Subject: New carrier for our rack range

Hello,

We build handling equipment for small warehouses, clinics and workshops, and sell it through dealers. They keep asking for a low, self-driving robot that backs under a loaded rack, jacks it up, takes it elsewhere and sets it down, with a control column for touch screen and stop button. We expect to sell 300 a year, mid-priced: cost matters, but not above reliability.

It must fit our rack, one of which goes with each robot: 790 mm wide, 810 mm long, legs of 30 mm square tube at the corners, 730 mm between them, 325 mm clear underneath, ends open below. Payload is 300 kg. Its centre may lie 120 mm ahead of or behind the middle, or 50 mm to one side, and goods reach 1 m above the floor. The feet must rise at least 40 mm, within 10 seconds.

Loaded, it should drive at 1 m/s or more, climb 4% ramps and turn on the spot inside a 1.4 m circle. Floors are indoor and dry, with hollows of up to 10 mm under any wheel. Without the rack, keep it under 1,100 mm long, 1,400 mm high and 130 kg.

It has to find its own way and see all round. From full speed with full load it must stop within 0.8 m, also when the power fails. Backing up, it must stop before its hard parts reach what it touches. One person must then be able to push it away; the column has to bear 300 N at its top. The lowering jack may not crush fingers against the body (ISO 13854).

It works 10 hours on a charge and recharges itself within 8. Our dealers stock 48 V equipment.

We have an assembly hall, a machine shop and a welding bay, and regular suppliers for castings, forgings, sheet metal, plastics, rubber, extrusions, gears, electronics and coating.

Regards,
Product management

---

**Fitting a jack into 325 mm**

The rack fixes the height. I leave 10 mm over the lowered plate, so its top is at 315. Plate and grip pads take 8, and ISO 13854 asks for 25 under the rim for fingers, so the deck's top is at 282. Drives, battery and most of the rest live below that. The body is 600 wide, which leaves 65 to each rack leg, and 900 long. The column stands at the front and the robot reverses under the rack.

With rack, payload and robot I count on 300 + 12 + 109 = 421 kg. The carried rack's middle lies 25 behind the jack's, so I design for a load centre 150 off the jack's middle lengthwise or 60 sideways, a little beyond what is asked.

For the lift I first look at a scissor. With 400 mm arms lying at 10° when down, 3.2 kN of load asks 3.2 / tan 10° = 18 kN from the actuator. Four screws tied by a belt avoid that but need four nuts and four sets of bearings. I choose one central screw, whose nut lifts a steel yoke with four 25 mm hardened posts. The posts run in PTFE-lined bushes in the deck and carry two beams and the plate.

The price is friction. A load 150 off the middle gives 2,943 N × 0.15 m = 441 N m. The bushes are about 68 apart, so they see 6.5 kN at each level and drag with 2 × 6.5 × 0.09 = 1.2 kN. With 3.2 kN for payload, rack and plate the screw must push 4.4 kN. A 200 W motor gives 0.64 N m at 3,000 rpm; through a 10:1 gearbox and a 24:48 spur pair, at 87%, a 4 mm lead at 35% makes 6.1 kN of that, at 10 mm/s; I rate the jack at 5. The Tr20 x 4 thread has a lead angle of 4°, below the friction angle of about 7° for greased bronze on steel, so it locks itself and needs no brake. Two taper roller bearings 30202 hold the screw both ways.

**Keeping the drive wheels pressed down**

Two driven wheels on the middle line turn the robot on the spot. They need grip that follows the load. Sprung wheels fail here: springs that press each with 0.5 kN take 1 kN off the castors, and the empty robot weighs only about that. So each side gets a rocker, a 15 mm steel beam with the drive wheel 200 behind its pivot and a castor 155 ahead. About 1.14 kN comes down on each pivot with the load central; 155/355 of it, 0.5 kN, presses the drive wheel, which grips with 0.3 kN at a coefficient of 0.6. The worst case is the load 60 to one side, which leaves one wheel 0.29 kN and 0.17 kN of grip.

The rear castors sit on a cross bar with a third pivot. The frame then stands on three points and a hollow twists nothing. The pivots are 200 ahead of the axle so that braking doesn't lift the tail.

An in-line gear motor of this power is about 130 long, and between wheel and frame wall there are 90. Hub motors solve that. On a 4% ramp the robot needs 165 N for the slope and about 76 N for rolling: 241 × 0.07 / 2 = 8.4 N m each, against 8.5 rated and 25.5 peak. The axle is held in a milled aluminium clamp. At 0.75 kN on the wheel it sees 26 N m at the clamp's edge, about 84 MPa where it is flattened and hollow.

**Seeing out, and stopping**

A slot runs round the body between lower covers and deck, and a laser scanner hangs in each end of it. The frame passes through the slot only at a narrow waist, so the two views overlap by about 80 at the robot's sides. A depth camera on the column sees the floor from 0.55 m ahead.

Each hub has a spring-applied brake of 15 N m. Each contact of the stop button opens one of two contactors in series, and the brakes' current runs through both channels, so neither a computer nor a lost supply can keep them open. From 1.2 m/s the brakes' 430 N and the rolling resistance give 1.2 m/s²: 0.60 m, plus 0.05 while they fall. A release button frees them for pushing. With a dead battery they would open only on the charger's lead, so a small reserve battery of 12 V and 0.8 Ah feeds them while that button is held: 9.6 Wh × 0.8 / 16 W = 0.48 h.

Behind, a rubber contact edge stands 60 proud of the skirt and 55 beyond the rack. At 0.26 m/s the robot uses 5 to switch, 10 while the brakes fall and 28 to stop.

**Making 300 a year**

The frame is laser-cut S355, welded: a 6 mm base, two 3 mm spines and bulkheads. Only the two deck rails are milled afterwards, as the deck's seat. Deck and lift plate are 6 mm 6061. The deck floats on its screws until it has found the posts.

Large covers are vacuum-formed 3 mm ABS, which wants 3° of draft and open shapes. The head shell and camera hood have ribs, bosses or rebates on thin walls, so they are moulded in PC-ABS. The column is a 6063 extrusion with the light slots drawn in. It slips over two steel feet. Pushed with 300 N at 1,025 above the floor, each foot bends with 110 N m at its lower screw, where 10 of its 16 mm remain: 110,000 / 667 = 165 MPa, under half of S355's yield.

Clamps, pivots and gear case are milled 6061, the yoke is laser-cut, the screw turned from 42CrMo4 and its nut bronze. Hub motors, castors, gear motor, batteries, sensors and computers are bought.

**Leads, assembly, service**

Power runs mostly on the right of the frame, signals on the left. Column leads plug into couplers in the deck and cross the jack in a tray. Each end cover has one plug, on a loop that lets the cover come 400 off first.

The frame comes first, then rockers and cross bar, the jack from its case upward, electrics, deck, covers, the jack's motor, column, and last beams, bellows and plate. The battery slides out forward once front cover, camera and strap are off. The jack's motor lifts out through a deck hatch, with plate, bellows and one beam removed.

**Check against the request**

- Rack fit: met, 10 above and 65 each side.
- Payload: met on paper, 4.4 of the rated 5 kN with the load 150 off the jack's middle. Wear of the nut and stiffness of the deck are to be tested.
- Goods 1 m high: met; above about 1.1 m they would touch the head.
- Lift: met, 50 in 6 s.
- Speed: met, 1.2 m/s, and 1 m/s down a 4% ramp.
- 4% ramp: met for a short climb, as 8.4 N m is a third of the peak and the lighter wheel grips with 0.17 kN where it needs 0.12. A long one isn't shown, with almost nothing over the continuous rating: the motors' heating has to be tested on the longest ramp that the buyer names.
- Turning circle: met, 1.21 m with the rack.
- Hollows: met, 15 at the rear and 20 between drive wheel and front castor. A sharp 10 mm lip is different: a loaded castor needs about 750 N to climb it from rest, more than the tyres grip. This stays open: the buyer has to say whether the floors have such lips, and if so the castors must be larger, with rockers and cross bar raised to suit.
- Length and height: met, 968 from contact edge to head, and about 1,240.
- Mass: I budget 100 kg and estimate 109; met either way, to be weighed.
- Stop: met on the level, 0.65 m, or 0.71 with the load 60 to one side, when the lighter wheel slides; to be tested. The brakes also fall without power. Down a 4% ramp 1.2 m/s would take 0.94 m or more, so there the controller, which knows the slope from the inertial unit, holds it to 1 m/s. (430 + 76 - 165) / 421 = 0.81 m/s² then stops it in 0.62 + 0.04 = 0.66 m, or 0.75 with the load 60 to one side. That is within 0.8, but not surely, as grip and rolling resistance are estimates: both have to be measured, and the brakes made stronger if they fall short, for which the heavier wheel has 0.4 kN of grip.
- Backing up: met, 43 of 55, or 46 with the load 60 to one side, only for what stands on the floor within the edge's 360 width. Down a 4% ramp 0.26 m/s would take 57, so there it backs at 0.2 and takes 38, or 41 with that load. Missed further out, where the skirt's corners and the rack's legs are unguarded. The edge must run straight across the skirt's full width, clear of the castors, and a safety-rated rear scanner must watch behind the legs, low enough to see what they would hit. How the edge's ends are carried has to be worked out, as the base plate ends 130 short of the skirt's sides and the castors swing into the edge's line.
- Pushing: about 76 N on the level, to be tested. With a dead battery the reserve battery opens the brakes, for 0.48 h in all. Column: met for a push fore or aft, to be tested sideways; the empty robot would slide or tip before 300 N. A test from every side, brakes on, must show that it slides before it falls; pushed forward, it first lifts its tail and leans on a small castor under its front. If it falls sideways, the castors have to stand further out, at the cost of room beside the rack's legs.
- Fingers: met under the plate, 25. The screws of the deck's cover are sunk, as button heads would leave only 23 over ten of them. Missed between rack and column, where only 13 remain when the robot has backed in, so the column must move forward by 12 and by what the robot may overrun as it backs in, and the deck's front edge with it, to leave 25. That overrun has to be found by trial, and the column's feet, couplers and the front scanner laid out afresh.
- Finding its way: scanners and computer are provided; to be tested.
- All-round view: met, but for narrow shadows behind the rack's legs; the safety-rated scanners must be placed so that each sees into the other's. The scanners aren't safety-rated and there is no front bumper; protecting people ahead is the largest open point. It takes a safety-rated front scanner on both stop channels, with a field as wide as the rack and longer than the stopping distance; the slot may have to grow for it. The model that follows has neither the two safety-rated scanners nor the wider contact edge nor the moved column yet, and all of them hold up its release.
- Running time: 1,440 Wh × 0.9 / 124 W = 10.4 h on paper, too near the 10 to call met while the mean power is an estimate, to which the safety-rated scanners may add 5 W at most; to be tested.
- Charging: the time is met, 30 Ah at 6 A, about 5.5 h with the computers on. It can't recharge itself yet, as the dock is still to be designed.
- 48 V: met.
- Cost: not costed; suppliers' prices for 300 a year have to be gathered before release.

design.py (build123d, millimetres) builds the pieces and their assembly, and ends with product, the parts list, where each made piece names the folder of its shop programs. Its other words: bodies: what moves as one, the first standing still; joins: how the copies of a body hold; joints: a tree, each at 0 in the pose drawn; stops: copies that meet at the end of a range; couples: gears, screws, belts and cables; rolls: how it runs on the floor; cables: drawn only; order: each copy with the way it comes from, and how far; show: about six seconds of the product at work; along: threaded on before the wire is fixed; slings: cloth or cord fast to two bodies; carries: the load of its use; yearly: how many are made in a year; spec: the ratings, loads, sizes and flows of such a product; drives: what moves each axis; tools: tool points with their payload. Part 1 of 5:

FILE: design.py
"""Low-profile jacking mobile robot with a control column, carrying its rack. The front is +y, the robot's left is -x."""

import math

from build123d import *


# Lower body: a drafted skirt, a ledge and a sloping shoulder round a rounded rectangle
BODY_W, BODY_L, CORNER_R = 600, 900, 90
CORNER_X, CORNER_Y = BODY_W / 2 - CORNER_R, BODY_L / 2 - CORNER_R
SKIRT_Z, LEDGE_Z, SHOULDER_Z = 55, 190, 219
DRAFT = 3  # of the formed covers
LEDGE_W, LEDGE_R, LEDGE_ROOT_R, SHOULDER_ANGLE = 6, 5, 2, 50
COVER_T, PANEL_PLAY = 3, 0.5
SEAM_Y, SEAM_GAP = 110, 0.8
FRONT, LEFT, REAR, RIGHT = 0, 90, 180, 270  # the four faces, as turns about z
END_SCREW_X, SEAM_SCREW_OFF, COVER_SCREW_Z = 141, 12, (109, 204)
BAR_L, BAR_W, BAR_T, BAR_EDGE_R, BAR_SCREW_X, BAR_Z = 66, 10, 7, 2, 20, (133, 101)
BAR_THREAD, BAR_DRILL, BAR_SLEEVE_D, BAR_WASHER_T, LUG_T = 5.3, 6.1, 6, 0.8, 0.8
DOCK_EYE_D, DOCK_EYE_Z = 10, sum(BAR_Z) / 2
EYE_D, EYE_X, EYE_Z = 18, 14, 169
SOCKET_D, SOCKET_X, SOCKET_Z = 12, -98, 205
SHELF_X, SHELF_Z, SHELF, SHELF_W, SHELF_OUT = 80, 143, 40, 40, 24  # an angle in each end cover, for the one socket that all its wires end in
GX_THREAD, GX_HOLE_D, GX_FRONT, GX_FLANGE, GX_BACK, GX_NUT = 20, 20.2, 13, (24, 2.5), 13.5, (23, 2)  # GX20 panel socket
GX_RING_D, GX_RING, GX_BODY_D, GX_PLUG_L = 23.5, (4.5, 16.5), 21, 46  # its plug, from the panel's back
EDGE_L, EDGE_TOP, EDGE_H, EDGE_Y = 360, SKIRT_Z - 1, 30, -428
EDGE_REACH = 60  # 55 beyond the rack and the bars. From the reversing speed of 0.26 m/s the loaded robot needs 43: 5 to switch, 10 in the brakes' 40 ms, 28 to stop
EDGE_RAIL, EDGE_SCREWS, EDGE_LEAD = (240, 16), [(-100, EDGE_Y), (100, EDGE_Y)], (-114, EDGE_Y)

# Scanner slot and deck
FLOOR_Z, FLOOR_T, FLOOR_R, FLOOR_GAP = 213, 3, 50, 1
FLOOR_SCREW_R = 38  # from the line of the corners' centres
DECK_R, DECK_RIM_Z, DECK_TOP, DECK_EDGE_R = 54, 246, 282, 6
DECK_T, DECK_PLATE_R = 6, 46
DECK_Z = DECK_TOP - COVER_T - DECK_T
DECK_COVER_SCREWS = [(s * x, t * y) for x, y in ((114, 394), (240, 345), (240, 130)) for s in (-1, 1) for t in (-1, 1)]
DECK_WINDOW, DECK_WINDOWS = (56, 200), [(s * 198, y) for s in (-1, 1) for y in (-240, 0, 240)]
DECK_FLOAT, DECK_COUNTERBORE = 1.6, (12, 3)  # the deck finds its place on the jack's posts before its screws are driven
HATCH = (72, 112, 20)  # the jack's motor comes out through the deck, under the bellows
START_AT, START_D, START_ROOM = (-185, 378), 19, 30
SCANNER_Y, SCANNER_D, SCANNER_H, SCANNER_EAR_R = (325, -345), 70, 49, 41
SCANNER_EARS = [(SCANNER_EAR_R * math.cos(math.radians(a)), SCANNER_EAR_R * math.sin(math.radians(a))) for a in (30, 150, 270)]
IMU_AT, IMU_EARS = (80, 280), [(-22, 0), (22, 0)]

# Welded frame
BASE_Z, BASE_T, BASE_R = 58, 6, 84
BASE_TOP = BASE_Z + BASE_T
WALL_T = 3
SPINE_X, SPINE_END, SPINE_ARM_Z, SPINE_ROOT_R = 127, 402, 243, 20  # inner face
SPINE_FACE = SPINE_X + WALL_T
SPINE_WINDOWS = [((65, 145), (90, 66)), ((250, 133), (140, 90))]  # middle and size, in y and z; the jack's screw is greased through the first
DECK_RAIL, DECK_RAIL_THREAD = (10, 24), 12  # with the spines' arms they bear the column: 120 MPa at 300 N on the head
RAIL_STOCK, WALL_TOP = 1, DECK_Z - 1  # only the rails bear the deck; they are the welded frame's top, and are milled level and tapped before the column's feet are bolted on
DECK_SCREW_X, DECK_SCREW_Y = SPINE_FACE + DECK_RAIL[0] / 2, (-385, -200, -25, 150, 321, 385)
JACK_Y, BAY = -25, (-185, 153)
WAIST = (BAY[0] - WALL_T, BAY[1] + WALL_T)
OUTRIGGER = [(0, 0), (115, 0), (115, 8), (85, 32), (0, 32)]  # stiffens the base under a rocker's pivot
GROMMET_D, GROMMET_BORE = 30, 24
FRONT_PORT, JACK_PORT, DATA_PORT, REAR_PORT = (372, 175), (JACK_Y, 180), (-218, 182), (-255, 160)  # y, z in the spines
SPINE_PORTS = {-1: (FRONT_PORT, DATA_PORT, REAR_PORT), 1: (FRONT_PORT, JACK_PORT, REAR_PORT)}
TRAY_X, TRAY_Z, TRAY_W, TRAY_H, TRAY_T, TRAY_DROP_Y = -30, 230, 48, 25, 1.5, -155  # it carries the leads over the jack, 15 above the raised yoke's screws
TRAY_TAB, TRAY_RELIEF, TRAY_PLAY, TRAY_SCREWS = (40, 20), 5, 0.2, [(TRAY_X + s * 12, 220) for s in (-1, 1)]
TOP_PORT, LOW_PORT = (TRAY_X, 251), (TRAY_X, DATA_PORT[1])  # x, z in the bulkheads
START_PORT, LEAD_HOLE_D, LEAD_BORE = (255, DECK_Z - DECK_RAIL[1] / 2), 8, 5
CLIP_Y, CLIP_Z, CLIP_D = {-1: (130,), 1: (270, 60)}, 192, {-1: 4, 1: 7}  # cable clips on each spine
CLIP_BAND, CLIP_W, CLIP_LEGS, REAR_CLIP = 1.2, 10, 2.6, (-375, 200)  # one more on each inner face keeps a lead off the cross bar
CROSS_RIB_Y, CROSS_RIB_H = -298, 35  # stiffens the base at the cross bar's pivot
BRACKET_T, BRACKET_BEND_R, END_BRACKET_W, SIDE_BRACKET_W = 2, 2, 20, 44
BRACKET_FOOT_R, BRACKET_TAB_R, FOOT_SCREW_R = 53, 29, (60, 74)  # from the line of the corners' centres

# Running gear
WHEEL_D, WHEEL_W, WHEEL_X = 140, 50, 245
AXLE_Z, AXLE_D, AXLE_FLATS, AXLE_BORE = WHEEL_D / 2, 17, 12, 7.5
CASTOR_X, CASTOR_Y, CASTOR_H, CASTOR_D, CASTOR_W, CASTOR_TRAIL = 212, 355, 105, 75, 60, 24
CASTOR_TYRE_W, CASTOR_PLATE, CASTOR_PLATE_T, CASTOR_ROOM_R, CASTOR_HORN = 21, 64, 6, 76, (170, 300)
CASTOR_HOLES = [(s * 24, t * 24) for s in (-1, 1) for t in (-1, 1)]
TIP_Y, TIP_H, TIP_D, TIP_TRAIL = 385, 47, 35, 16  # 11 clear of the floor, and still clear at the foot of a ramp of 5 degrees
TIP_PLATE_T, TIP_HOLES = 4, [(s * 18, t * 18) for s in (-1, 1) for t in (-1, 1)]
ROCKER_X, ROCKER_W, ROCKER_T, ROCKER_TAIL, ROCKER_KNEE, ROCKER_PAD = 185, 50, 15, -30, 250, 68
# The frame stands on three pivots, the rockers' two and the cross bar's, so that a step in the floor changes no wheel's load.
# With it in the middle each drive wheel bears 515 N and grips with 310, against 214 for its brake and 141 for a 5% ramp; a rear castor bears 82 kg, and 121 with the load aft
CROSS_BAR_L, CROSS_BAR_W, CROSS_BAR_PLAY, SWING = 496, 70, 2.5, 2  # it swings so many degrees each way, for a step of 15 under one rear castor
PIVOT_Y, PIVOT_Z, PIN_D, PIN_PLAY = 200, 88, 15, 0.05
PIVOT_BUSH = (PIN_D, 21, 15, 27, 3)  # bore, outside, length, flange, its thickness
CARRIER_Y, CLAMP_GAP, CAP_T, GROOVE_W = (-28, 54), 1, 16.5, AXLE_D + 0.04
CARRIER_H, GROOVE_DEPTH = CASTOR_H - AXLE_Z - CLAMP_GAP / 2, (AXLE_FLATS - CLAMP_GAP) / 2
CLAMP_SCREWS = [(s * 14, t * 15) for s in (-1, 1) for t in (-1, 1)]
CARRIER_SCREWS, CARRIER_DOWELS, DOWEL_D, DOWEL_L = [(0, 42)], [(-17, 42), (17, 42)], 6, 20
BLOCK_L, BLOCK_H, BLOCK_SCREWS, BLOCK_DOWELS = 72, 33, [(0, -25), (0, 25)], [(-17, 25), (17, 25)]  # the pivot's block
SHORT_DOWEL_L = 16
DOWEL_SLOT = (7, DOWEL_D + 0.02)  # in rocker beams, cross bar and gear lid, the second dowel of each pair stands in a slot that points at the first, so it only sets the angle
FORK_W, FORK_L, FORK_H, FORK_FLOOR = 94, 56, 38, 4
CARRIER_THREAD, FORK_THREAD = 18, 17
FORK_GAP = ROCKER_W + 2 * PIVOT_BUSH[4] + 0.4
FORK_SCREWS, FORK_DOWELS = [(s * 38, t * 19) for s in (-1, 1) for t in (-1, 1)], [(-38, 0), (38, 0)]
CLIP_GROOVE_D, CLIP_GROOVE_W, CLIP_T, PIN_END = 12, 1.35, 1.3, 3  # DIN 6799
PIN_SPAN = FORK_W + 0.3
BUFFER_D, BUFFER_H, BUFFER_STUD, BUFFER_Y, THICK_WASHER = 30, 30, 20, (95, 266), (8.4, 23, 4)
BUFFER_Z = BASE_TOP + THICK_WASHER[2]
WHEEL_WELL, CLAMP_WELL = ((211, -78), (BODY_W / 2, 78)), ((136, -36), (215, 62))  # corners of the base's openings
GUARD_X, GUARD_W, GUARD_L, GUARD_H, GUARD_T = 217, 71, 160, 98, 1.5  # a mudguard's inner edge, and the room inside it
GUARD_CHEEK, GUARD_FOOT, GUARD_FOOT_X, GUARD_SCREW_Y = (5, 150, 42), (34, 97, 5), 243, 91  # its inner cheek: offset, length, depth; its feet: width, end, neck
ROCK_RANGE = [-math.degrees(math.atan((CASTOR_H - BUFFER_Z - BUFFER_H) / (y - PIVOT_Y + s * BUFFER_D / 2))) for y, s in zip(BUFFER_Y[::-1], (1, -1))]

# Jack: gear motor 10:1, spur stage 2:1, screw Tr20 x 4, four posts
STROKE, RAISED = 60, 25
PLATE_W, PLATE_L, PLATE_T, PLATE_R = 596, 750, 6, 30
PLATE_PAD, PLATE_PAD_T, PLATE_PAD_X = (170, 700), 2, 150
FINGER_GAP = 25  # left under the rim of the lowered plate, ISO 13854
BELLOWS, BELLOWS_FOLDS, BELLOWS_DEPTH, BELLOWS_WALL, BELLOWS_TAPE = (440, 660), 4, 14, 1.5, 2  # it shuts the gap a finger's length inside the deck's edge
PLATE_Z = DECK_TOP + FINGER_GAP + RAISED
PLATE_TOP = PLATE_Z + PLATE_T + PLATE_PAD_T
PLATE_DOWN = PLATE_TOP - RAISED
BEAM_W, BEAM_H, BEAM_L, BEAM_SOCKET, BEAM_THREAD, BEAM_SCREW_Y = 40, 20, 440, 4, 12, (-200, -70, 70, 200)  # inside the bellows
BEAM_Z = PLATE_Z - BEAM_H
POST_X, POST_Y, POST_D, POST_PLAY, POST_SPIGOT_D, POST_SPIGOT_L, POST_THREAD = 88, 125, 25, 0.1, 16, 11, 20
POSTS = [(s * POST_X, t * POST_Y) for s in (-1, 1) for t in (-1, 1)]
GUIDE_BUSH = (POST_D, 28, 16.5, 35, 1.5)  # lined with PTFE: 300 kg that stand 150 off the middle drag with 1.2 kN
SLEEVE_D, SLEEVE_FLANGE_D, SLEEVE_FLANGE_T, SLEEVE_SEAT = 40, 66, 10, 0.5  # the deck's four seats are faced and bored in one set-up
SLEEVE_SCREWS = [(s * 19, t * 19) for s in (-1, 1) for t in (-1, 1)]
MODULE, GEAR_TEETH, PINION_TEETH, BACKLASH = 2, 48, 24, 0.1
MOTOR_X = MODULE * (GEAR_TEETH + PINION_TEETH) / 2
CASE_X, CASE_W, CASE_H, CASE_CORNER, CASE_FLOOR, CASE_ROOM_R = (-62, 110), 124, 41, 12, 14, (53, 29)
CASE_SCREWS = [(x, s * 50) for x in (-50, 98) for s in (-1, 1)]
CASE_DOWELS, CASE_PILOTS = [(52, -50), (52, 50)], [(-32, -53), (80, 53)]  # dowels for the lid, and in the base
TAPER, TAPER_CONE, TAPER_CUP, TAPER_SEAT_Z = (15, 35, 11.75), 11, 10, 4  # two bearings 30202, face to face: each bears 14.6 kN
SHIM, END_FLOAT, TAPER_RELIEF_D = (25, 35, 0.5), 0.05, 26  # the shim is picked to leave this float
CIRCLIP_GROOVE_D, CIRCLIP_GROOVE_W, CIRCLIP_EDGE = 14.3, 1.6, 1.4  # a circlip under the lower bearing holds the screw down: DIN 471, heavy type
CIRCLIP_T, CIRCLIP_BAND, CIRCLIP_LUG, CIRCLIP_GAP, CIRCLIP_EYE_D = 1.5, 2.4, (4, 4.8), 3.3, 2
CIRCLIP_SPACER = (15, 21, 1)  # keeps its lugs off the bearing's cage: DIN 988
LID_T, LID_Z, LID_BORE = 14, BASE_TOP + CASE_H, 21
GEAR_Z = BASE_TOP + TAPER_SEAT_Z + TAPER[2]
GEAR_FACE, GEAR_HUB_D, GEAR_H = 14, 30, 24
SCREW_Z, SHIM_Z = GEAR_Z + GEAR_H + TAPER_CONE, GEAR_Z + GEAR_H + TAPER[2]
LID_SEAT = SHIM_Z + SHIM[2] + END_FLOAT - LID_Z
GEAR_KEY, GEAR_KEY_TOP, GEAR_KEYWAY_TOP = (5, 20), 9.5, 9.8  # DIN 6885
PINION_HUB_D, HUB_ROOT_R = 26, 0.8
PINION_KEY, KEY_TOP, KEYWAY_TOP, SET_SCREW_L, SET_SCREW_Z = (4, 20), 7.5, 7.8, 6, 19  # DIN 6885
MOTOR_D, MOTOR_L, MOTOR_PILOT_D, MOTOR_SHAFT_D, MOTOR_SHAFT_L = 57, 129, 30, 12, 44
FLANGE_D, FLANGE_SPIGOT, FLANGE_T, FLANGE_EAR, FLANGE_SCREWS = 60, 8, 5, 18, [(0, -40), (0, 40)]  # the motor lifts out on this flange, with its pinion
MOTOR_Z = LID_Z + LID_T + FLANGE_T
MOTOR_SCREWS = [(s * 16, t * 16) for s in (-1, 1) for t in (-1, 1)]
SCREW_D, LEAD, SCREW_ROOT_D, FLANK, THREAD_TIP = 20, 4, 15.5, 15, 1.45  # Tr20 x 4, ISO 2904; the fit 9H/9c lets the nut tilt with the yoke
JOURNAL_L, COLLAR_L, RELIEF_L, RELIEF_D, SCREW_L = 2 * TAPER_CONE + GEAR_H, 4, 7, 15, 100
CIRCLIP_GROOVE_TOP = -JOURNAL_L - CIRCLIP_SPACER[2]
CIRCLIP_Z = CIRCLIP_GROOVE_TOP - CIRCLIP_GROOVE_W
SCREW_FOOT = CIRCLIP_Z - CIRCLIP_EDGE
NUT_L, NUT_D, NUT_FLANGE_D, NUT_FLANGE_T, NUT_BORE, NUT_ROOT_D = 32, 32, 56, 10, 16, 20.5
NUT_MOUTH_D = 21  # both ends are countersunk to beyond the thread's root, so that its first turns end blunt
NUT_SCREWS = [(s * 16, t * 16) for s in (-1, 1) for t in (-1, 1)]
NUT_Z = LID_Z + LID_T + 1 + RAISED
NUT_PHASE = (LEAD / 2 - (NUT_Z - SCREW_Z)) % LEAD
YOKE_T, YOKE_ARM, YOKE_HUB_D, YOKE_ROOT_R, YOKE_Z = 20, 44, 76, 8, NUT_Z + NUT_FLANGE_T  # its arms turn by 1 mrad under the load, within the posts' play
YOKE_END_T, YOKE_END_Y = 12, 100  # its ends are milled to one plane for the posts
POST_Z = YOKE_Z + YOKE_END_T
POST_L, SLEEVE_Z = BEAM_Z + BEAM_SOCKET - POST_Z, DECK_Z + SLEEVE_SEAT
SLEEVE_UP = BEAM_Z - RAISED - GUIDE_BUSH[4] - SLEEVE_Z  # the bushes' flanges are the jack's hard stops
SLEEVE_DOWN = SLEEVE_Z - (POST_Z + STROKE - RAISED) - GUIDE_BUSH[4]
LIMIT_D, LIMIT_Y, LIMIT_EARLY = 12, JACK_Y - POST_Y, 2  # M12 x 1; they see the yoke so far before each hard stop
LIMIT_Z = (YOKE_Z - RAISED + LIMIT_EARLY, POST_Z + STROKE - RAISED - LIMIT_EARLY)

# Column, head and camera hood
COLUMN_W, COLUMN_D, COLUMN_Y, COLUMN_TOP, COLUMN_FRONT_R, COLUMN_REAR_R = 196, 36, 386, 1035, 12, 3
COLUMN_L = COLUMN_TOP - DECK_TOP
COLUMN_WALL, HOLLOW_W, HOLLOW_R = 2.5, 176, 2
HOLLOW_D = COLUMN_D - 2 * COLUMN_WALL
LIGHT_Y, LIGHT_W = -4, 14
LIGHT_LIP, LIGHT_ROOM_W, LIGHT_DEPTH, LIGHT_PLAY, LIGHT_LEAD_Z = 1.5, 17, 7.5, 0.2, 960
UPRIGHT_X, UPRIGHT_W, UPRIGHT_T, UPRIGHT_TOP, UPRIGHT_WING, UPRIGHT_R = 78, 16, 20, 465, 24, 4  # two steel feet stand in the column
UPRIGHT_Y = COLUMN_Y - HOLLOW_D / 2  # the column's back wall is drawn against them
FOOT_FLANGE, FOOT_FLANGE_Y, FOOT_Z = (10, 25), (274, 396), WALL_TOP - UPRIGHT_WING / 2  # each foot is welded to one, which is dowelled and bolted to a spine's arm
FOOT_BOLTS, FOOT_DOWELS = [(y, FOOT_Z) for y in (286, 356)], [(y, FOOT_Z) for y in (302, 340)]
COLUMN_SCREW_Z, COLUMN_HOLE_D = (295, 455), 7.5  # the feet are drilled and tapped after welding
COUPLER_X, COUPLER_D, COUPLER_PITCH, COUPLER_HEX = {"head": -52, "depth": 0, "stop": 52}, 16, 1.5, (19, 3)  # the column's three leads plug in here
COUPLER_FLAT, COUPLER_PLAY, COUPLER_SEAT_D = 14.6, 0.2, 23  # a D-shaped hole turns each coupler's key, and so its angled plug, away from the feet and the scanner
PLUG_THREAD, PLUG_D, PLUG_GRIP, PLUG_GAP, PLUG_L, PLUG_TAIL, PLUG_SLANT = 12, 15, 10, 2, 42, 24, 55  # M12 x 1, IEC 61076-2
COLUMN_SCREWS = [(s * UPRIGHT_X, z) for s in (-1, 1) for z in COLUMN_SCREW_Z]
HEAD_W, HEAD_H, HEAD_T, HEAD_R, HEAD_TILT, HEAD_EDGE_R, SCREEN_Y, SCREEN_Z = 282, 197, 46, 22, 22, 5, 421, 1140
HEAD_LIP_R, HEAD_RIM, DISPLAY = 1.5, 3.5, (217, 136)
HEAD_WALL, HEAD_DRAFT, GLASS_T = 3, 1.5, 2
NECK_FRONT, NECK_H, NECK_TOP_W, NECK_TOP_Y = 33, 170, 268, (-39, -9)  # from the column's top and middle
NECK_ROOT_R, NECK_INNER_R = HEAD_WALL / 2, 2.5  # the hollow corners at the neck's root and floor; its upright corners inside
NECK_BOLTS = [(s * 62, t * 8) for s in (-1, 1) for t in (-1, 1)]
NECK_PORTS, NECK_PORT_D, NECK_PLATE, NECK_PLATE_AT = [(-36, 0), (0, 0), (36, 0)], 12, (44, 40, 5), (68, 7)
HEAD_BRACKET_H, HEAD_PLAY, HEAD_CORNER, HEAD_THREAD, HEAD_SCREWS = 32, (1.6, 0.6), 2, 12, [(-50, 1019), (50, 1019)]
RIB, RIB_U, RIB_V = (1.9, 9), 112, (-35, 10)  # the glass lies on these
SCREEN_SCREWS, SCREEN_STUD, BOSS_D, BOSS_BORE = [(0, 84), (-122, -68), (122, -68)], 8, 10, 6.2
STOP_X, STOP_BACK, STOP_D, STOP_HEAD_D, STOP_RISE, STOP_TRAVEL = 75, 24, 22, 32, 17, 4
USB_V, USB_SIZE = 45, (14, 7)
RELEASE_V = 60  # the button that frees the brakes, under the hand that pushes the robot
TABLET_SCREWS = [(s * 50, t * 30) for s in (-1, 1) for t in (-1, 1)]
HOOD_W, HOOD_H, HOOD_Z, HOOD_PLATE_T, HOOD_ROOT, HOOD_WALL = 145, 88, 990, 2, (135, 80), 2.5
WINDOW, WINDOW_OUT, WINDOW_UP, WINDOW_TILT, WINDOW_RIM = (90, 46), 46, 12, 5, 4
SLIT, SLIT_UP, HOOD_SCREW_X, HOOD_SILL = (64, 8), -27, 24, 2.5
CAMERA_OUT, CAMERA_UP, CAMERA_TILT = 35, 18, 32  # it sees from 3 to 61 degrees down: the floor from 0.55 m ahead of the nose; nearer, the twin camera looks
CAMERA_SEAT, CAMERA_OPENING, CAMERA_WALL, CAMERA_SCREW_X = (80, 24), (56, 14), 2, 35
CAMERA_LEAD_Z, CAMERA_PORT = 982, (20, 14)  # hole and grommet's bore, which pass a USB-C plug
RIVET_NUT = (6, 6.9, 0.5, 10)  # hole, head, its thickness, body

# Rack
RACK_W, RACK_L, RACK_Y, RACK_CLEAR, RACK_COLUMNS, RACK_ROWS, RAIL_Z = 790, 810, -50, 325, 4, 3, 150
TUBE, TUBE_WALL, TUBE_R, PLUG_T = 30, 1.5, 2, 4
RACK_PITCH_X, RACK_PITCH_Y = (RACK_W - TUBE) / RACK_COLUMNS, (RACK_L - TUBE) / RACK_ROWS
RACK_Z = PLATE_TOP + TUBE / 2

# Electrics: power on the right, signals on the left
BATTERY = (246, 165, 135)  # it slides out forward, once front cover, colour camera and strap are off
STRAP_W, STRAP_FOOT, STRAP_SCREW_X, STRAP_TONGUE = 60, 26, 18, 5
PAD_L, PAD_T, PAD_FREE = 120, 7, 10  # foam, squeezed by 30%
BATTERY_Y, STRAP_TOP = WAIST[1] + PAD_T + BATTERY[1] / 2, BATTERY[2] + PAD_T + BRACKET_T
STRAP_SCREWS = [(s * STRAP_SCREW_X, BATTERY[1] / 2 + STRAP_FOOT - 9) for s in (-1, 1)]
EYE_BRACKET_W, EYE_BRACKET_Y, EYE_BRACKET_FOOT, EYE_BRACKET_SCREWS, EYE_SCREW_X = 100, 420, 22, [(-41, 433), (41, 433)], 24
SWITCH_AT, SWITCH_HOLE_D, SWITCH_EARS, SWITCH_H = (254, 254), 32, [(-30, 0), (30, 0)], 42
FUSE_AT, FUSE_EARS, FUSE_H = (197, -117), [(0, -25), (0, 25)], 34
BUS_AT, BUS_EARS, BUS_H = (185, -238), [(0, -22), (0, 22)], 34
CONTACTOR_AT, CONTACTOR_EARS, CONTACTOR_H = [(245, -170), (264, -240)], [(0, -26), (0, 26)], 60
RESERVE_AT, RESERVE_EARS, RESERVE_H, RESERVE_PLUG = (-106, -243), [(0, -35), (0, 35)], 56, (0, -18)  # beside the power board; it opens the brakes when the battery is dead
COMPUTER_AT, COMPUTER, COMPUTER_EARS = (-205, -185), (110, 150, 45), [(s * 35, t * 81) for s in (-1, 1) for t in (-1, 1)]
DRIVER_AT, DRIVER, DRIVER_EARS = (-150, 165), (110, 70, 30), [(-30, -41), (30, 41)]  # y, z on the right spine
SHUNT_AT, SHUNT, SHUNT_EARS = (-342, 160), (70, 60, 30), [(-41, 0), (41, 0)]  # y, z on the right spine
CONVERTER_AT, CONVERTER, CONVERTER_EARS = (-342, 162), (74, 58, 32), [(-43, -20), (43, 20)]  # y, z on the left spine
EAR_T, SOCKET_H = 3, 6
FUSE_STUDS = {"in": (-12, 8), "plus": (18, 8), "minus": (9, -8), "logic": (-2, -8)}
BUS_STUDS = {"jack": (-35, 0), "shunt": (-24, 0), "right": (-13, 0), "left": (-2, 0), "can": (9, 0), "minus": (21, 0), "plus": (35, 0)}
BUS_FUSE_AT, BLADE, BLADE_PITCH = (9, 9.5), (2.8, 0.8, 7.5), 8  # mini blade fuse (ISO 8820-3) beside the stud of the board's lead
CONTACTOR_STUDS = {"in": (0, 10), "out": (0, -10), "coil": (-12, 0)}
COMPUTER_PORTS = {**{n: (30 - 14 * k, 60) for k, n in enumerate(("head", "depth", "front", "rear", "imu", "eyes"))}, "supply": (5, -60), "can": (-11, -60)}
BOARD, BOARD_R, BOARD_Y, BOARD_T, STANDOFF_H = (170, 100), 3, -244, 1.6, 8
BOARD_HOLES = [(s * 80, t * 45) for s in (-1, 0, 1) for t in (-1, 1)]
BOARD_PLUGS = {"converter": (66, 43), "supply": (77, 33), "coil 1": (78, 19.5), "coil 2": (78, 4), "bus": (78, -14), "front cover": (76, -32), "rear cover": (30, -42), "edge": (-50, -43),
               "can": (-78, -10), "top limit": (-79, 6), "low limit": (-79, 20), "start": (-42, 37), "stop": (-24, 37), "reserve": (-76, -27)}
BOARD_TOP = BASE_TOP + STANDOFF_H + BOARD_T

# Metric screws: pitch, clearance hole, head of a cap screw, head of a button screw, key
PITCH = {3: 0.5, 4: 0.7, 5: 0.8, 6: 1, 8: 1.25}
CLEAR = {3: 3.4, 4: 4.5, 5: 5.5, 6: 6.6, 8: 9}
CAP_HEAD = {3: 5.5, 4: 7, 5: 8.5, 6: 10, 8: 13}
BUTTON_HEAD = {3: 5.7, 4: 7.6, 5: 9.5, 6: 10.5}
KEY = {3: 2.5, 4: 3, 5: 4, 6: 5, 8: 6}
COUNTERBORE = {5: (10, 5.5), 8: (15, 9)}
PILOT_PLAY = 0.03  # of a spigot in its bore
EDGE_BREAK = 0.5  # of the base's and the lift plate's rims, and of the holes that lie open under the base, for hands and for the powder coat
SINK_D, LEAD_IN, TIGHT = {4: 8.96, 5: 11.2}, 0.5, 0.02  # countersinks to ISO 10642; chamfer of seats and spigots; a press fit's interference
BUSH_TIGHT, CLINCH_D = 0.05, 5.4  # a sintered bush (s7) in its reamed seat; hole of a self-clinching nut M4

UP, DOWN = (Align.CENTER, Align.CENTER, Align.MIN), (Align.CENTER, Align.CENTER, Align.MAX)


def sin(degrees):
    return math.sin(math.radians(degrees))


def cos(degrees):
    return math.cos(math.radians(degrees))


def tan(degrees):
    return math.tan(math.radians(degrees))


def facing(origin, z_dir, x_dir=None):
    return Plane(origin, x_dir=x_dir, z_dir=z_dir).location


def around(centre, spots):
    return [(centre[0] + x, centre[1] + y) for x, y in spots]


def in_plan(place, spots):
    return [tuple((place * Pos(x, y, 0)).position)[:2] for x, y in spots]


def both_sides(spots):
    return [(s * x, y) for s in (-1, 1) for x, y in spots]


def down_from(z, spots):
    return [Pos(x, y, z) for x, y in spots]


def up_from(z, spots):
    return [Pos(x, y, z) * Rot(180, 0, 0) for x, y in spots]


def far_side(places, thickness):
    """Where each hole comes out of a sheet, with +z away from it."""
    return [place * Pos(0, 0, -thickness) * Rot(180, 0, 0) for place in places]


def drill(places, d, depth):
    """Holes that go in along each place's -z."""
    with Locations(*places):
        Cylinder(d / 2, depth, align=DOWN, mode=Mode.SUBTRACT)


def tap_blind(places, d, depth):
    drill(places, d, depth)
    drill(places, round(d - PITCH[d], 1), depth + 3 * PITCH[d])


def countersink(places, d, depth):
    with Locations(*places):
        CounterSinkHole(CLEAR[d] / 2, SINK_D[d] / 2, depth, 90)


def turned(profile):
    """A solid of revolution about z from (radius, z) corners."""
    with BuildPart() as piece:
        with BuildSketch(Plane.XZ):
            Polygon(*profile, align=None)
        revolve(axis=Axis.Z)
    return piece.part


def bent_strip(line, thickness, radius):
    """The edge view of a bent sheet, from the corners of its middle line."""
    with BuildSketch() as edge_view:
        with BuildLine():
            FilletPolyline(*line, radius=radius + thickness / 2)
        trace(line_width=thickness)
    return edge_view.sketch


# Covers

def skirt_r(z, inset=0):
    return CORNER_R - (z - SKIRT_Z) * tan(DRAFT) - inset / cos(DRAFT)


def shoulder_r(z, inset=0):
    return skirt_r(LEDGE_Z) - LEDGE_W - (z - LEDGE_Z) / tan(SHOULDER_ANGLE) - inset / sin(SHOULDER_ANGLE)


def body_section(inset, low, high):
    """The body from the line of the corners' centres outward, inset from its skin."""
    z = LEDGE_Z - inset
    with BuildSketch() as section:
        Polygon((0, low), (skirt_r(low, inset), low), (skirt_r(z, inset), z), (shoulder_r(z, inset), z), (shoulder_r(high, inset), high), (0, high), align=None)
        fillet(section.vertices().sort_by_distance((skirt_r(z, inset), z, 0))[0], LEDGE_R - inset)
        fillet(section.vertices().sort_by_distance((shoulder_r(z, inset), z, 0))[0], LEDGE_ROOT_R + inset)
    return section.sketch


def cover_wall():
    return body_section(0, SKIRT_Z, SHOULDER_Z) - body_section(COVER_T, SKIRT_Z - 1, SHOULDER_Z + 1)


def on_face(face, along):
    """On the line of the corners' centres behind one face of the body, with +y outward."""
    return Rot(0, 0, face) * Pos(along, CORNER_Y if face in (FRONT, REAR) else CORNER_X, 0)


def on_skin(z, inset=0):
    """On the skirt or the shoulder at that height, with +z outward."""
    r, lean = (skirt_r(z), DRAFT) if z < LEDGE_Z else (shoulder_r(z), 90 - SHOULDER_ANGLE)
    return facing((0, r, z), (0, cos(lean), sin(lean)), (1, 0, 0)) * Pos(0, 0, -inset)


def on_cover(face, along, z, inset=0):
    return on_face(face, along) * on_skin(z, inset)


def end_cover_holes(front):
    """Place and diameter of each hole, with the cover facing forward."""
    screws = [on_cover(FRONT, s * END_SCREW_X, z) for s in (-1, 1) for z in COVER_SCREW_Z]
    screws += [on_cover(face, s * (SEAM_Y + SEAM_SCREW_OFF), z) for face, s in ((LEFT, 1), (RIGHT, -1)) for z in COVER_SCREW_Z]
    holes = [(place, CLEAR[4]) for place in screws] + [(on_cover(FRONT, 0, DOCK_EYE_Z), DOCK_EYE_D + PANEL_PLAY)]
    holes += [(on_cover(FRONT, s * BAR_SCREW_X, z), BAR_SLEEVE_D + PANEL_PLAY) for s in (-1, 1) for z in BAR_Z]
    if front:
        return holes + [(facing((s * EYE_X, CORNER_Y + skirt_r(EYE_Z), EYE_Z), (0, 1, 0)), EYE_D + 1) for s in (-1, 1)]
    return holes + [(on_cover(FRONT, SOCKET_X, SOCKET_Z), SOCKET_D + PANEL_PLAY)]


def side_cover_holes():
    return [(Pos(s * (SEAM_Y - SEAM_SCREW_OFF), 0, 0) * on_skin(z), CLEAR[4]) for s in (-1, 1) for z in COVER_SCREW_Z]


def end_cover(front):
    wall = cover_wall()
    flank = Plane.XZ.offset(-CORNER_Y) * Pos(CORNER_X, 0) * wall
    with BuildPart() as cover:
        extrude(flank, CORNER_Y - SEAM_Y - SEAM_GAP / 2, dir=(0, -1, 0))
        revolve(flank, Axis((CORNER_X, CORNER_Y, 0), (0, 0, 1)), 90)
        extrude(Plane.YZ * Pos(CORNER_Y, 0) * wall, CORNER_X, dir=(1, 0, 0))
        mirror(about=Plane.YZ)
        for place, d in end_cover_holes(front):
            drill([place * Pos(0, 0, 1)], d, COVER_T + 2)
    return cover.part


def make_front_cover():
    return end_cover(True)


def make_rear_cover():
    return end_cover(False)


SHELF_HOLE = facing((0, 0, SHELF_OUT), (0, -1, 0), (1, 0, 0))


def make_socket_shelf():
    """A length of angle. One leg is glued to the cover's inside, which is z = 0, and the other's underside is y = 0."""
    with BuildPart() as shelf:
        with BuildSketch(Plane.YZ):
            Rectangle(SHELF, SHELF, align=Align.MIN)
            with Locations((COVER_T, COVER_T)):
                Rectangle(SHELF, SHELF, align=Align.MIN, mode=Mode.SUBTRACT)
        extrude(amount=SHELF_W / 2, both=True)
        drill([SHELF_HOLE], GX_HOLE_D, COVER_T)
    return shelf.part


def make_side_cover():
    wall = Plane.YZ * cover_wall()
    with BuildPart() as cover:
        extrude(wall, SEAM_Y - SEAM_GAP / 2, both=True)
        for place, d in side_cover_holes():
            drill([place * Pos(0, 0, 1)], d, COVER_T + 2)
    return cover.part


def deck_body(inset, below=0):
    """The deck's drafted body above its rim, inset from its skin."""
    r = DECK_R - inset + below * tan(DRAFT)
    with BuildPart() as body:
        with BuildSketch(Plane.XY.offset(-below)):
            RectangleRounded(2 * (CORNER_X + r), 2 * (CORNER_Y + r), r)
        extrude(amount=DECK_TOP - DECK_RIM_Z - inset + below, taper=DRAFT)
        fillet(body.edges().group_by(Axis.Z)[-1], DECK_EDGE_R - inset)
    return body.part


def column_opening():
    with BuildSketch(Plane.XY.offset(DECK_TOP - DECK_RIM_Z)) as opening:
        with Locations((0, COLUMN_Y)):
            RectangleRounded(HOLLOW_W + 4, HOLLOW_D + 2, 4.5)
    return opening.sketch


def hatch(z):
    with BuildSketch(Plane.XY.offset(z)) as opening:
        with Locations((MOTOR_X, JACK_Y)):
            RectangleRounded(*HATCH)
    return opening.sketch


def make_deck_cover():
    top = DECK_TOP - DECK_RIM_Z
    outside, inside, openings = deck_body(0), deck_body(COVER_T, 1), column_opening() + hatch(top)
    with BuildPart() as cover:
        add(outside)
        add(inside, mode=Mode.SUBTRACT)
        extrude(openings, -COVER_T, mode=Mode.SUBTRACT)
        drill(down_from(top, around((0, JACK_Y), POSTS)), SLEEVE_FLANGE_D, COVER_T)
        countersink(down_from(top, DECK_COVER_SCREWS), 4, COVER_T)  # button heads would take 2 of the fingers' 25
        drill(down_from(top, [START_AT]), START_D + PANEL_PLAY, COVER_T)
    return cover.part


def slot_floor(way):
    """Half of the black floor of the scanner slot; it slides in round the frame's waist."""
    with BuildPart() as floor:
        with BuildSketch():
            RectangleRounded(2 * (CORNER_X + FLOOR_R), 2 * (CORNER_Y + FLOOR_R), FLOOR_R)
            with Locations((0, sum(WAIST) / 2)):
                Rectangle(2 * (SPINE_FACE + FLOOR_GAP), WAIST[1] - WAIST[0] + 2 * FLOOR_GAP, mode=Mode.SUBTRACT)
            with Locations((0, way * (FLOOR_GAP - BODY_L) / 2)):
                Rectangle(BODY_W, BODY_L, mode=Mode.SUBTRACT)
            with Locations(*both_sides([(CORNER_X + FLOOR_SCREW_R, way * SEAM_Y)])):
                Circle(CLEAR[4] / 2, mode=Mode.SUBTRACT)
        extrude(amount=FLOOR_T)
    return floor.part


def make_front_slot_floor():
    return slot_floor(1)


def make_rear_slot_floor():
    return slot_floor(-1)


def bracket_line(tab):
    """Middle line of a cover bracket: foot, skirt, shoulder and, at the sides, a tab for the slot floor."""
    inset, foot, top = COVER_T + BRACKET_T / 2, BASE_TOP + BRACKET_T / 2, FLOOR_Z - BRACKET_T / 2
    knee = (shoulder_r(0, inset) - skirt_r(0, inset)) / (1 / tan(SHOULDER_ANGLE) - tan(DRAFT))
    line = [(BRACKET_FOOT_R, foot), (skirt_r(foot, inset), foot), (skirt_r(knee, inset), knee)]
    return line + ([(shoulder_r(top, inset), top), (BRACKET_TAB_R, top)] if tab else [(shoulder_r(top - 2, inset), top - 2)])


def bracket_feet(tab):
    return [(s * SEAM_SCREW_OFF, sum(FOOT_SCREW_R) / 2) for s in (-1, 1)] if tab else [(0, r) for r in FOOT_SCREW_R]


def bracket_holes(tab):
    skin = [Pos(x, 0, 0) * on_skin(z, COVER_T) for x in ((-SEAM_SCREW_OFF, SEAM_SCREW_OFF) if tab else (0,)) for z in COVER_SCREW_Z]
    return skin + up_from(BASE_TOP, bracket_feet(tab)) + down_from(FLOOR_Z, [(0, FLOOR_SCREW_R)] * tab)


def cover_bracket(width, tab):
    edge_view = Plane.YZ * bent_strip(bracket_line(tab), BRACKET_T, BRACKET_BEND_R)
    with BuildPart() as bracket:
        extrude(edge_view, width / 2, both=True)
        drill([place * Pos(0, 0, 1) for place in bracket_holes(tab)], CLINCH_D, BRACKET_T + 2)
    return bracket.part


def make_end_bracket():
    return cover_bracket(END_BRACKET_W, False)


def make_side_bracket():
    return cover_bracket(SIDE_BRACKET_W, True)


def make_charging_bar():
    with BuildPart() as bar:
        with BuildSketch():
            SlotOverall(BAR_L, BAR_W)
        extrude(amount=BAR_T)
        fillet(bar.edges().group_by(Axis.Z)[-1], BAR_EDGE_R)
        screws = up_from(0, both_sides([(BAR_SCREW_X, 0)]))
        drill(screws, 3, BAR_THREAD)
        drill(screws, 3 - PITCH[3], BAR_DRILL)
    return bar.part


# Frame

END_BRACKETS = [on_face(face, s * END_SCREW_X) for face in (FRONT, REAR) for s in (-1, 1)]
SIDE_BRACKETS = [on_face(face, s * SEAM_Y) for face in (LEFT, RIGHT) for s in (-1, 1)]
BRACKET_FEET = [spot for tab, places in ((False, END_BRACKETS), (True, SIDE_BRACKETS)) for place in places for spot in in_plan(place, bracket_feet(tab))]
PIVOTS = [Pos(-ROCKER_X, PIVOT_Y, 0), Pos(ROCKER_X, PIVOT_Y, 0), Pos(0, -CASTOR_Y, 0) * Rot(0, 0, -90)]  # of the two rockers and the cross bar, each about its x
FORK_BOLTS = [spot for pivot in PIVOTS for spot in in_plan(pivot, FORK_SCREWS)]
BASE_DOWELS = [spot for pivot in PIVOTS for spot in in_plan(pivot, FORK_DOWELS)] + around((0, JACK_Y), CASE_PILOTS)  # reamed in one jig after welding
BUFFERS = both_sides([(ROCKER_X, y) for y in BUFFER_Y])
GUARD_SCREWS = both_sides([(GUARD_FOOT_X, t * GUARD_SCREW_Y) for t in (-1, 1)])
UNIT_SCREWS = [*around(SWITCH_AT, SWITCH_EARS), *around(FUSE_AT, FUSE_EARS), *around(BUS_AT, BUS_EARS), *around(COMPUTER_AT, COMPUTER_EARS), *(spot for at in CONTACTOR_AT for spot in around(at, CONTACTOR_EARS)), *around(RESERVE_AT, RESERVE_EARS)]
BASE_THREADS = {3: around((0, BOARD_Y), BOARD_HOLES), 4: UNIT_SCREWS + EYE_BRACKET_SCREWS + GUARD_SCREWS, 5: around((0, BATTERY_Y), STRAP_SCREWS) + around((0, TIP_Y), TIP_HOLES),
                6: around((0, JACK_Y), CASE_SCREWS)}
BASE_HOLES = {CLEAR[4]: BRACKET_FEET, CLEAR[5]: EDGE_SCREWS}
BASE_PORTS = {SWITCH_HOLE_D: [SWITCH_AT], LEAD_HOLE_D: [EDGE_LEAD]}


def rims(plate):
    """The outlines of a plate's two faces."""
    faces = plate.faces().sort_by(Axis.Z)
    return faces[0].outer_wire().edges() + faces[-1].outer_wire().edges()


def base_outline():
    with BuildSketch() as plan:
        Rectangle(CORNER_X + BASE_R, 2 * (CORNER_Y + BASE_R), align=(Align.MIN, Align.CENTER))
        for way, reach in ((1, Align.MIN), (-1, Align.MAX)):  # room for the castors to swivel
            with Locations((CASTOR_X, way * CASTOR_Y)):
                Circle(CASTOR_ROOM_R, mode=Mode.SUBTRACT)
            with Locations((CASTOR_HORN[0], way * CASTOR_Y), (CASTOR_X, way * CASTOR_HORN[1])):
                Rectangle(BODY_W, BODY_W, align=(Align.MIN, reach), mode=Mode.SUBTRACT)
        for (x0, y0), (x1, y1) in (WHEEL_WELL, CLAMP_WELL):
            with Locations((x0, y0)):
                Rectangle(x1 - x0, y1 - y0, align=Align.MIN, mode=Mode.SUBTRACT)
        fillet(plan.vertices().filter_by(lambda v: v.X > 1), BASE_T / 2)
        mirror(about=Plane.YZ)
        for d, spots in ((CLEAR[8], FORK_BOLTS + BUFFERS), *BASE_PORTS.items()):
            with Locations(*spots):
                Circle(d / 2, mode=Mode.SUBTRACT)
    return plan.sketch


def make_base_plate():
    outline = base_outline()
    with BuildPart() as plate:
        extrude(outline, BASE_T, dir=(0, 0, 1))
        chamfer(rims(plate), EDGE_BREAK)
        for d, spots in (*BASE_THREADS.items(), *BASE_HOLES.items(), (DOWEL_D, BASE_DOWELS)):
            drill(down_from(BASE_T, spots), d, BASE_T)
        for d, spots in (*BASE_THREADS.items(), *BASE_PORTS.items(), (DOWEL_D, BASE_DOWELS)):
            with Locations(*up_from(0, spots)):
                CounterSinkHole(d / 2, d / 2 + EDGE_BREAK, BASE_T, 90)
    return plate.part


SWING_STOP_Z = PIVOT_Z + (CASTOR_H + ROCKER_T - PIVOT_Z) / cos(SWING) + SPINE_FACE * tan(SWING)


def spine_outline(side):
    """The spine seen from the side, in y and z. The scan plane passes through its two slots."""
    with BuildSketch() as outline:
        with Locations((0, BASE_TOP)):
            Rectangle(2 * SPINE_END, WALL_TOP - BASE_TOP, align=(Align.CENTER, Align.MIN))
        for y, reach in zip(WAIST, (Align.MAX, Align.MIN)):
            with Locations((y, FLOOR_Z)):
                Rectangle(BODY_L, SPINE_ARM_Z - FLOOR_Z, align=(reach, Align.MIN), mode=Mode.SUBTRACT)
        fillet(outline.vertices().filter_by(lambda v: abs(v.Y - SPINE_ARM_Z) < 1 and abs(v.X) < SPINE_END - 1), SPINE_ROOT_R)
        with Locations((-CASTOR_Y, SWING_STOP_Z)):  # this slot's top ends the cross bar's swing
            RectangleRounded(CROSS_BAR_W + 2 * CROSS_BAR_PLAY, ROCKER_T + 2 * SPINE_FACE * tan(SWING) + CROSS_BAR_PLAY, WALL_T / 2, align=(Align.CENTER, Align.MAX), mode=Mode.SUBTRACT)
        with Locations(*SPINE_PORTS[side]):
            Circle(GROMMET_D / 2, mode=Mode.SUBTRACT)
        for middle, size in SPINE_WINDOWS:
            with Locations(middle):
                RectangleRounded(*size, SPINE_ROOT_R, mode=Mode.SUBTRACT)
        if side < 0:
            with Locations(START_PORT):
                Circle(LEAD_HOLE_D / 2, mode=Mode.SUBTRACT)
    return outline.sketch


def on_spine(side, spots):
    """On a spine's outer face, from its inner one."""
    return [facing((side * WALL_T, y, z), (side, 0, 0)) for y, z in spots]


LIMIT_SEATS = on_spine(-1, [(LIMIT_Y, z) for z in LIMIT_Z])


def spine_nuts(side):
    """For the cable clips, the jack's driver, the shunt regulator and the converter."""
    units = around(DRIVER_AT, DRIVER_EARS) + around(SHUNT_AT, SHUNT_EARS) if side > 0 else around(CONVERTER_AT, [(y, -z) for y, z in CONVERTER_EARS])
    return on_spine(side, [(y, CLIP_Z) for y in CLIP_Y[side]] + units) + [facing((0, *REAR_CLIP), (-side, 0, 0))]


def spine(side):
    outline = Plane.YZ * spine_outline(side)
    with BuildPart() as wall:
        extrude(outline, WALL_T, dir=(side, 0, 0))
        drill(spine_nuts(side), CLINCH_D, WALL_T)
        drill(on_spine(side, FOOT_BOLTS), CLEAR[8], WALL_T)
        drill(on_spine(side, FOOT_DOWELS), DOWEL_D, WALL_T)
        if side < 0:
            drill(LIMIT_SEATS, LIMIT_D, WALL_T)
    return wall.part


def make_left_spine():
    return spine(-1)


def make_right_spine():
    return spine(1)


def make_bulkhead():
    with BuildPart() as wall:
        with BuildSketch():
            Rectangle(2 * SPINE_X, WALL_TOP - BASE_TOP, align=(Align.CENTER, Align.MIN))
            with Locations(*around((0, -BASE_TOP), (TOP_PORT, LOW_PORT))):
                Circle(GROMMET_D / 2, mode=Mode.SUBTRACT)
            with Locations(*around((0, -BASE_TOP), TRAY_SCREWS)):
                Circle(CLEAR[4] / 2, mode=Mode.SUBTRACT)
            with Locations((0, STRAP_TOP)):  # for the tongue of the battery's strap
                Rectangle(STRAP_W + 1, BRACKET_T + 1, align=(Align.CENTER, Align.MAX), mode=Mode.SUBTRACT)
        extrude(amount=WALL_T)
    return wall.part


def make_outrigger():
    with BuildPart() as rib:
        with BuildSketch():
            Polygon(*OUTRIGGER, align=None)
        extrude(amount=WALL_T)
    return rib.part


def make_cross_rib():
    with BuildPart() as rib:
        with BuildSketch():
            Rectangle(2 * SPINE_X, CROSS_RIB_H, align=(Align.CENTER, Align.MIN))
        extrude(amount=WALL_T)
    return rib.part


def on_rail(spots):
    return [facing((DECK_RAIL[0] / 2, y, z - DECK_Z), (1, 0, 0)) for y, z in spots]


RAIL_SCREWS = down_from(0, [(0, y) for y in DECK_SCREW_Y])


def make_deck_rail():
    """Its top, under the deck, is z = 0."""
    with BuildPart() as rail:
        Box(DECK_RAIL[0], 2 * SPINE_END, DECK_RAIL[1], align=DOWN)
        tap_blind(RAIL_SCREWS, 5, DECK_RAIL_THREAD)
        for d, spots in ((LEAD_HOLE_D, [START_PORT]), (CLEAR[8], FOOT_BOLTS), (DOWEL_D, FOOT_DOWELS)):
            drill(on_rail(spots), d, DECK_RAIL[0])
    return rail.part

UPRIGHT_SCREWS = [(UPRIGHT_X, z) for z in COLUMN_SCREW_Z]


def make_column_foot():
    """An L in the frame's x and z: its wing is welded to a flange, and its upright stands in the column. Turned over, the right one is the left."""
    inner, outer, top, tip = UPRIGHT_X - UPRIGHT_W / 2, UPRIGHT_X + UPRIGHT_W / 2, WALL_TOP, SPINE_X - FOOT_FLANGE[0]
    with BuildPart() as foot:
        with BuildSketch() as outline:
            Polygon((inner, top - UPRIGHT_WING), (tip, top - UPRIGHT_WING), (tip, top), (outer, top), (outer, UPRIGHT_TOP), (inner, UPRIGHT_TOP), align=None)
            fillet(outline.vertices().filter_by(lambda v: v.X < tip - 1), UPRIGHT_R)
        extrude(amount=UPRIGHT_T / 2, both=True)
        drill(down_from(UPRIGHT_T / 2, UPRIGHT_SCREWS), 6, UPRIGHT_T)
    return foot.part


def on_flange(spots):
    return [facing((FOOT_FLANGE[0] / 2, y, 0), (1, 0, 0)) for y, _ in spots]


def make_foot_flange():
    with BuildPart() as flange:
        with Locations((0, sum(FOOT_FLANGE_Y) / 2, 0)):
            Box(FOOT_FLANGE[0], FOOT_FLANGE_Y[1] - FOOT_FLANGE_Y[0], FOOT_FLANGE[1])
        drill(on_flange(FOOT_BOLTS), 8, FOOT_FLANGE[0])
        drill(on_flange(FOOT_DOWELS), DOWEL_D - TIGHT, FOOT_FLANGE[0])
    return flange.part


TRAY_L = BAY[1] - BAY[0] - 2 * TRAY_PLAY
TRAY_NUTS = [facing((x - TRAY_X, t * TRAY_L / 2, z - TRAY_Z), (0, t, 0)) for t in (1, -1) for x, z in TRAY_SCREWS]
TRAY_DROP = (0, TRAY_DROP_Y - sum(BAY) / 2)


def tray_line(width, leg):
    """Middle line of the floor with a leg at each end."""
    half = (width - TRAY_T) / 2
    return [(-half, leg), (-half, TRAY_T / 2), (half, TRAY_T / 2), (half, leg)]


def make_cable_tray():
    """A channel, with a tab turned down at each end for the bulkheads. The floor's underside is z = 0."""
    channel, tabs = (plane * bent_strip(tray_line(*size), TRAY_T, BRACKET_BEND_R) for plane, size in ((Plane.XZ, (TRAY_W, TRAY_H)), (Plane.YZ, (TRAY_L, -TRAY_TAB[1]))))
    with BuildPart() as tray:
        extrude(channel, TRAY_L / 2 - TRAY_RELIEF, both=True)
        extrude(tabs, TRAY_TAB[0] / 2, both=True)
        drill(down_from(TRAY_T, [TRAY_DROP]), GROMMET_D, TRAY_T)
        drill(TRAY_NUTS, CLINCH_D, TRAY_T)
    return tray.part


DECK_SCREWS = both_sides([(DECK_SCREW_X, y) for y in DECK_SCREW_Y])
GUIDES = around((0, JACK_Y), POSTS)
GUIDE_SCREWS = [spot for guide in GUIDES for spot in around(guide, SLEEVE_SCREWS)]
SCANNER_SCREWS = [(way * x, y + way * dy) for y, way in zip(SCANNER_Y, (1, -1)) for x, dy in SCANNER_EARS]
DECK_THREADS = DECK_COVER_SCREWS + SCANNER_SCREWS + around(IMU_AT, IMU_EARS)
COUPLERS = [Pos(x, COLUMN_Y, 0) * Rot(0, 0, 0 if x else -PLUG_SLANT) for x in COUPLER_X.values()]  # the flat, and the angled plug's lead, point to -y; the middle one past the scanner


def coupler_section(play=0):
    with BuildSketch() as section:
        Circle((COUPLER_D + play) / 2)
        with Locations((0, (COUPLER_D - play) / 2 - COUPLER_FLAT)):
            Rectangle(COUPLER_D, COUPLER_D, align=(Align.CENTER, Align.MAX), mode=Mode.SUBTRACT)
    return section.sketch


def deck_outline():
    d_hole, opening = coupler_section(COUPLER_PLAY), hatch(0)
    with BuildSketch() as plan:
        RectangleRounded(2 * (CORNER_X + DECK_PLATE_R), 2 * (CORNER_Y + DECK_PLATE_R), DECK_PLATE_R)
        with Locations(*DECK_WINDOWS):
            RectangleRounded(*DECK_WINDOW, 15, mode=Mode.SUBTRACT)
        with Locations(*both_sides([(UPRIGHT_X, UPRIGHT_Y + UPRIGHT_T / 2)])):
            RectangleRounded(UPRIGHT_W + 2 * UPRIGHT_R, UPRIGHT_T + 6, 3, mode=Mode.SUBTRACT)
        with Locations(START_AT):
            Circle(START_ROOM / 2, mode=Mode.SUBTRACT)
        with Locations(*COUPLERS):
            add(d_hole, mode=Mode.SUBTRACT)
        add(opening, mode=Mode.SUBTRACT)
    return plan.sketch


def make_deck_plate():
    outline = deck_outline()
    with BuildPart() as plate:
        extrude(outline, DECK_T)
        for d, spots in ((SLEEVE_D, GUIDES), (CLEAR[5], GUIDE_SCREWS), (5 + DECK_FLOAT, DECK_SCREWS), (4, DECK_THREADS)):
            drill(down_from(DECK_T, spots), d, DECK_T)
        drill([place * Rot(180, 0, 0) for place in COUPLERS], COUPLER_SEAT_D, COUPLER_HEX[1])
        drill(up_from(0, GUIDES), SLEEVE_FLANGE_D + 2, SLEEVE_SEAT)
        drill(down_from(DECK_T, DECK_SCREWS), *DECK_COUNTERBORE)
    return plate.part


# Rockers: each carries a drive wheel behind its pivot and a front castor ahead of it. The cross bar carries the rear castors on a third such pivot

ROCKER_CASTOR = (CASTOR_X - ROCKER_X, CASTOR_Y)
ROCKER_SCREWS, ROCKER_DOWELS = CARRIER_SCREWS + around((0, PIVOT_Y), BLOCK_SCREWS), CARRIER_DOWELS + around((0, PIVOT_Y), BLOCK_DOWELS)


def dowel_slots(dowels):
    """One for the second dowel of each pair."""
    with BuildSketch() as slots:
        for (x0, y0), (x1, y1) in zip(dowels[::2], dowels[1::2]):
            with Locations((x1, y1)):
                SlotOverall(*DOWEL_SLOT, rotation=math.degrees(math.atan2(y1 - y0, x1 - x0)))
    return slots.sketch


def make_rocker_beam():
    """Turned over, the right beam is the left one."""
    (x, y), half, pad, slots = ROCKER_CASTOR, ROCKER_W / 2, ROCKER_PAD / 2, dowel_slots(ROCKER_DOWELS)
    with BuildPart() as beam:
        with BuildSketch() as plan:
            Polygon((-half, ROCKER_TAIL), (half, ROCKER_TAIL), (half, ROCKER_KNEE), (x + pad, y - pad), (x + pad, y + pad), (x - pad, y + pad), (x - pad, y - pad), (-half, ROCKER_KNEE + BUFFER_D), align=None)
            fillet(plan.vertices(), 8)
        extrude(amount=ROCKER_T / 2, both=True)
        for d, spots in ((6, CLAMP_SCREWS), (CLEAR[8], ROCKER_SCREWS), (DOWEL_D, ROCKER_DOWELS[::2]), (CLEAR[6], around(ROCKER_CASTOR, CASTOR_HOLES))):
            drill(down_from(ROCKER_T / 2, spots), d, ROCKER_T)
        extrude(slots, ROCKER_T / 2, both=True, mode=Mode.SUBTRACT)
    return beam.part


CROSS_BAR_SCREWS, CROSS_BAR_DOWELS = (in_plan(Rot(PIVOTS[2].orientation), spots) for spots in (BLOCK_SCREWS, BLOCK_DOWELS))
CROSS_BAR_HOLES = both_sides(around((CASTOR_X, 0), CASTOR_HOLES))


def make_cross_bar():
    slots = dowel_slots(CROSS_BAR_DOWELS)
    with BuildPart() as bar:
        Box(CROSS_BAR_L, CROSS_BAR_W, ROCKER_T)
        for d, spots in ((CLEAR[6], CROSS_BAR_HOLES), (CLEAR[8], CROSS_BAR_SCREWS), (DOWEL_D, CROSS_BAR_DOWELS[::2])):
            drill(down_from(ROCKER_T / 2, spots), d, ROCKER_T)
        extrude(slots, ROCKER_T / 2, both=True, mode=Mode.SUBTRACT)
    return bar.part


def make_wheel_carrier():
    """Its top, under the beam, is z = 0, and the axle lies at y = 0."""
    with BuildPart() as carrier:
        with Locations((0, sum(CARRIER_Y) / 2, 0)):
            Box(ROCKER_W, CARRIER_Y[1] - CARRIER_Y[0], CARRIER_H, align=DOWN)
        with Locations((0, 0, -CARRIER_H)):
            Box(ROCKER_W, GROOVE_W, GROOVE_DEPTH, align=UP, mode=Mode.SUBTRACT)
        drill(down_from(0, CLAMP_SCREWS), CLEAR[6], CARRIER_H)
        tap_blind(down_from(0, CARRIER_SCREWS), 8, CARRIER_THREAD)
        drill(down_from(0, CARRIER_DOWELS), DOWEL_D - TIGHT, DOWEL_L / 2 + 1)
    return carrier.part


def make_pivot_block():
    """Its top, under the beam, is z = 0, and the pivot lies at y = 0."""
    with BuildPart() as block:
        Box(ROCKER_W, BLOCK_L, BLOCK_H, align=DOWN)
        drill([facing((ROCKER_W / 2, 0, PIVOT_Z - CASTOR_H), (1, 0, 0))], PIVOT_BUSH[1], ROCKER_W)
        chamfer(block.edges().filter_by(GeomType.CIRCLE), LEAD_IN)
        tap_blind(down_from(0, BLOCK_SCREWS), 8, CARRIER_THREAD)
        drill(down_from(0, BLOCK_DOWELS), DOWEL_D - TIGHT, DOWEL_L / 2 + 1)
    return block.part


def make_axle_cap():
    with BuildPart() as cap:
        Box(ROCKER_W, -2 * CARRIER_Y[0], CAP_T, align=DOWN)
        Box(ROCKER_W, GROOVE_W, GROOVE_DEPTH, align=DOWN, mode=Mode.SUBTRACT)
        drill(down_from(0, CLAMP_SCREWS), CLEAR[6], CAP_T)
    return cap.part
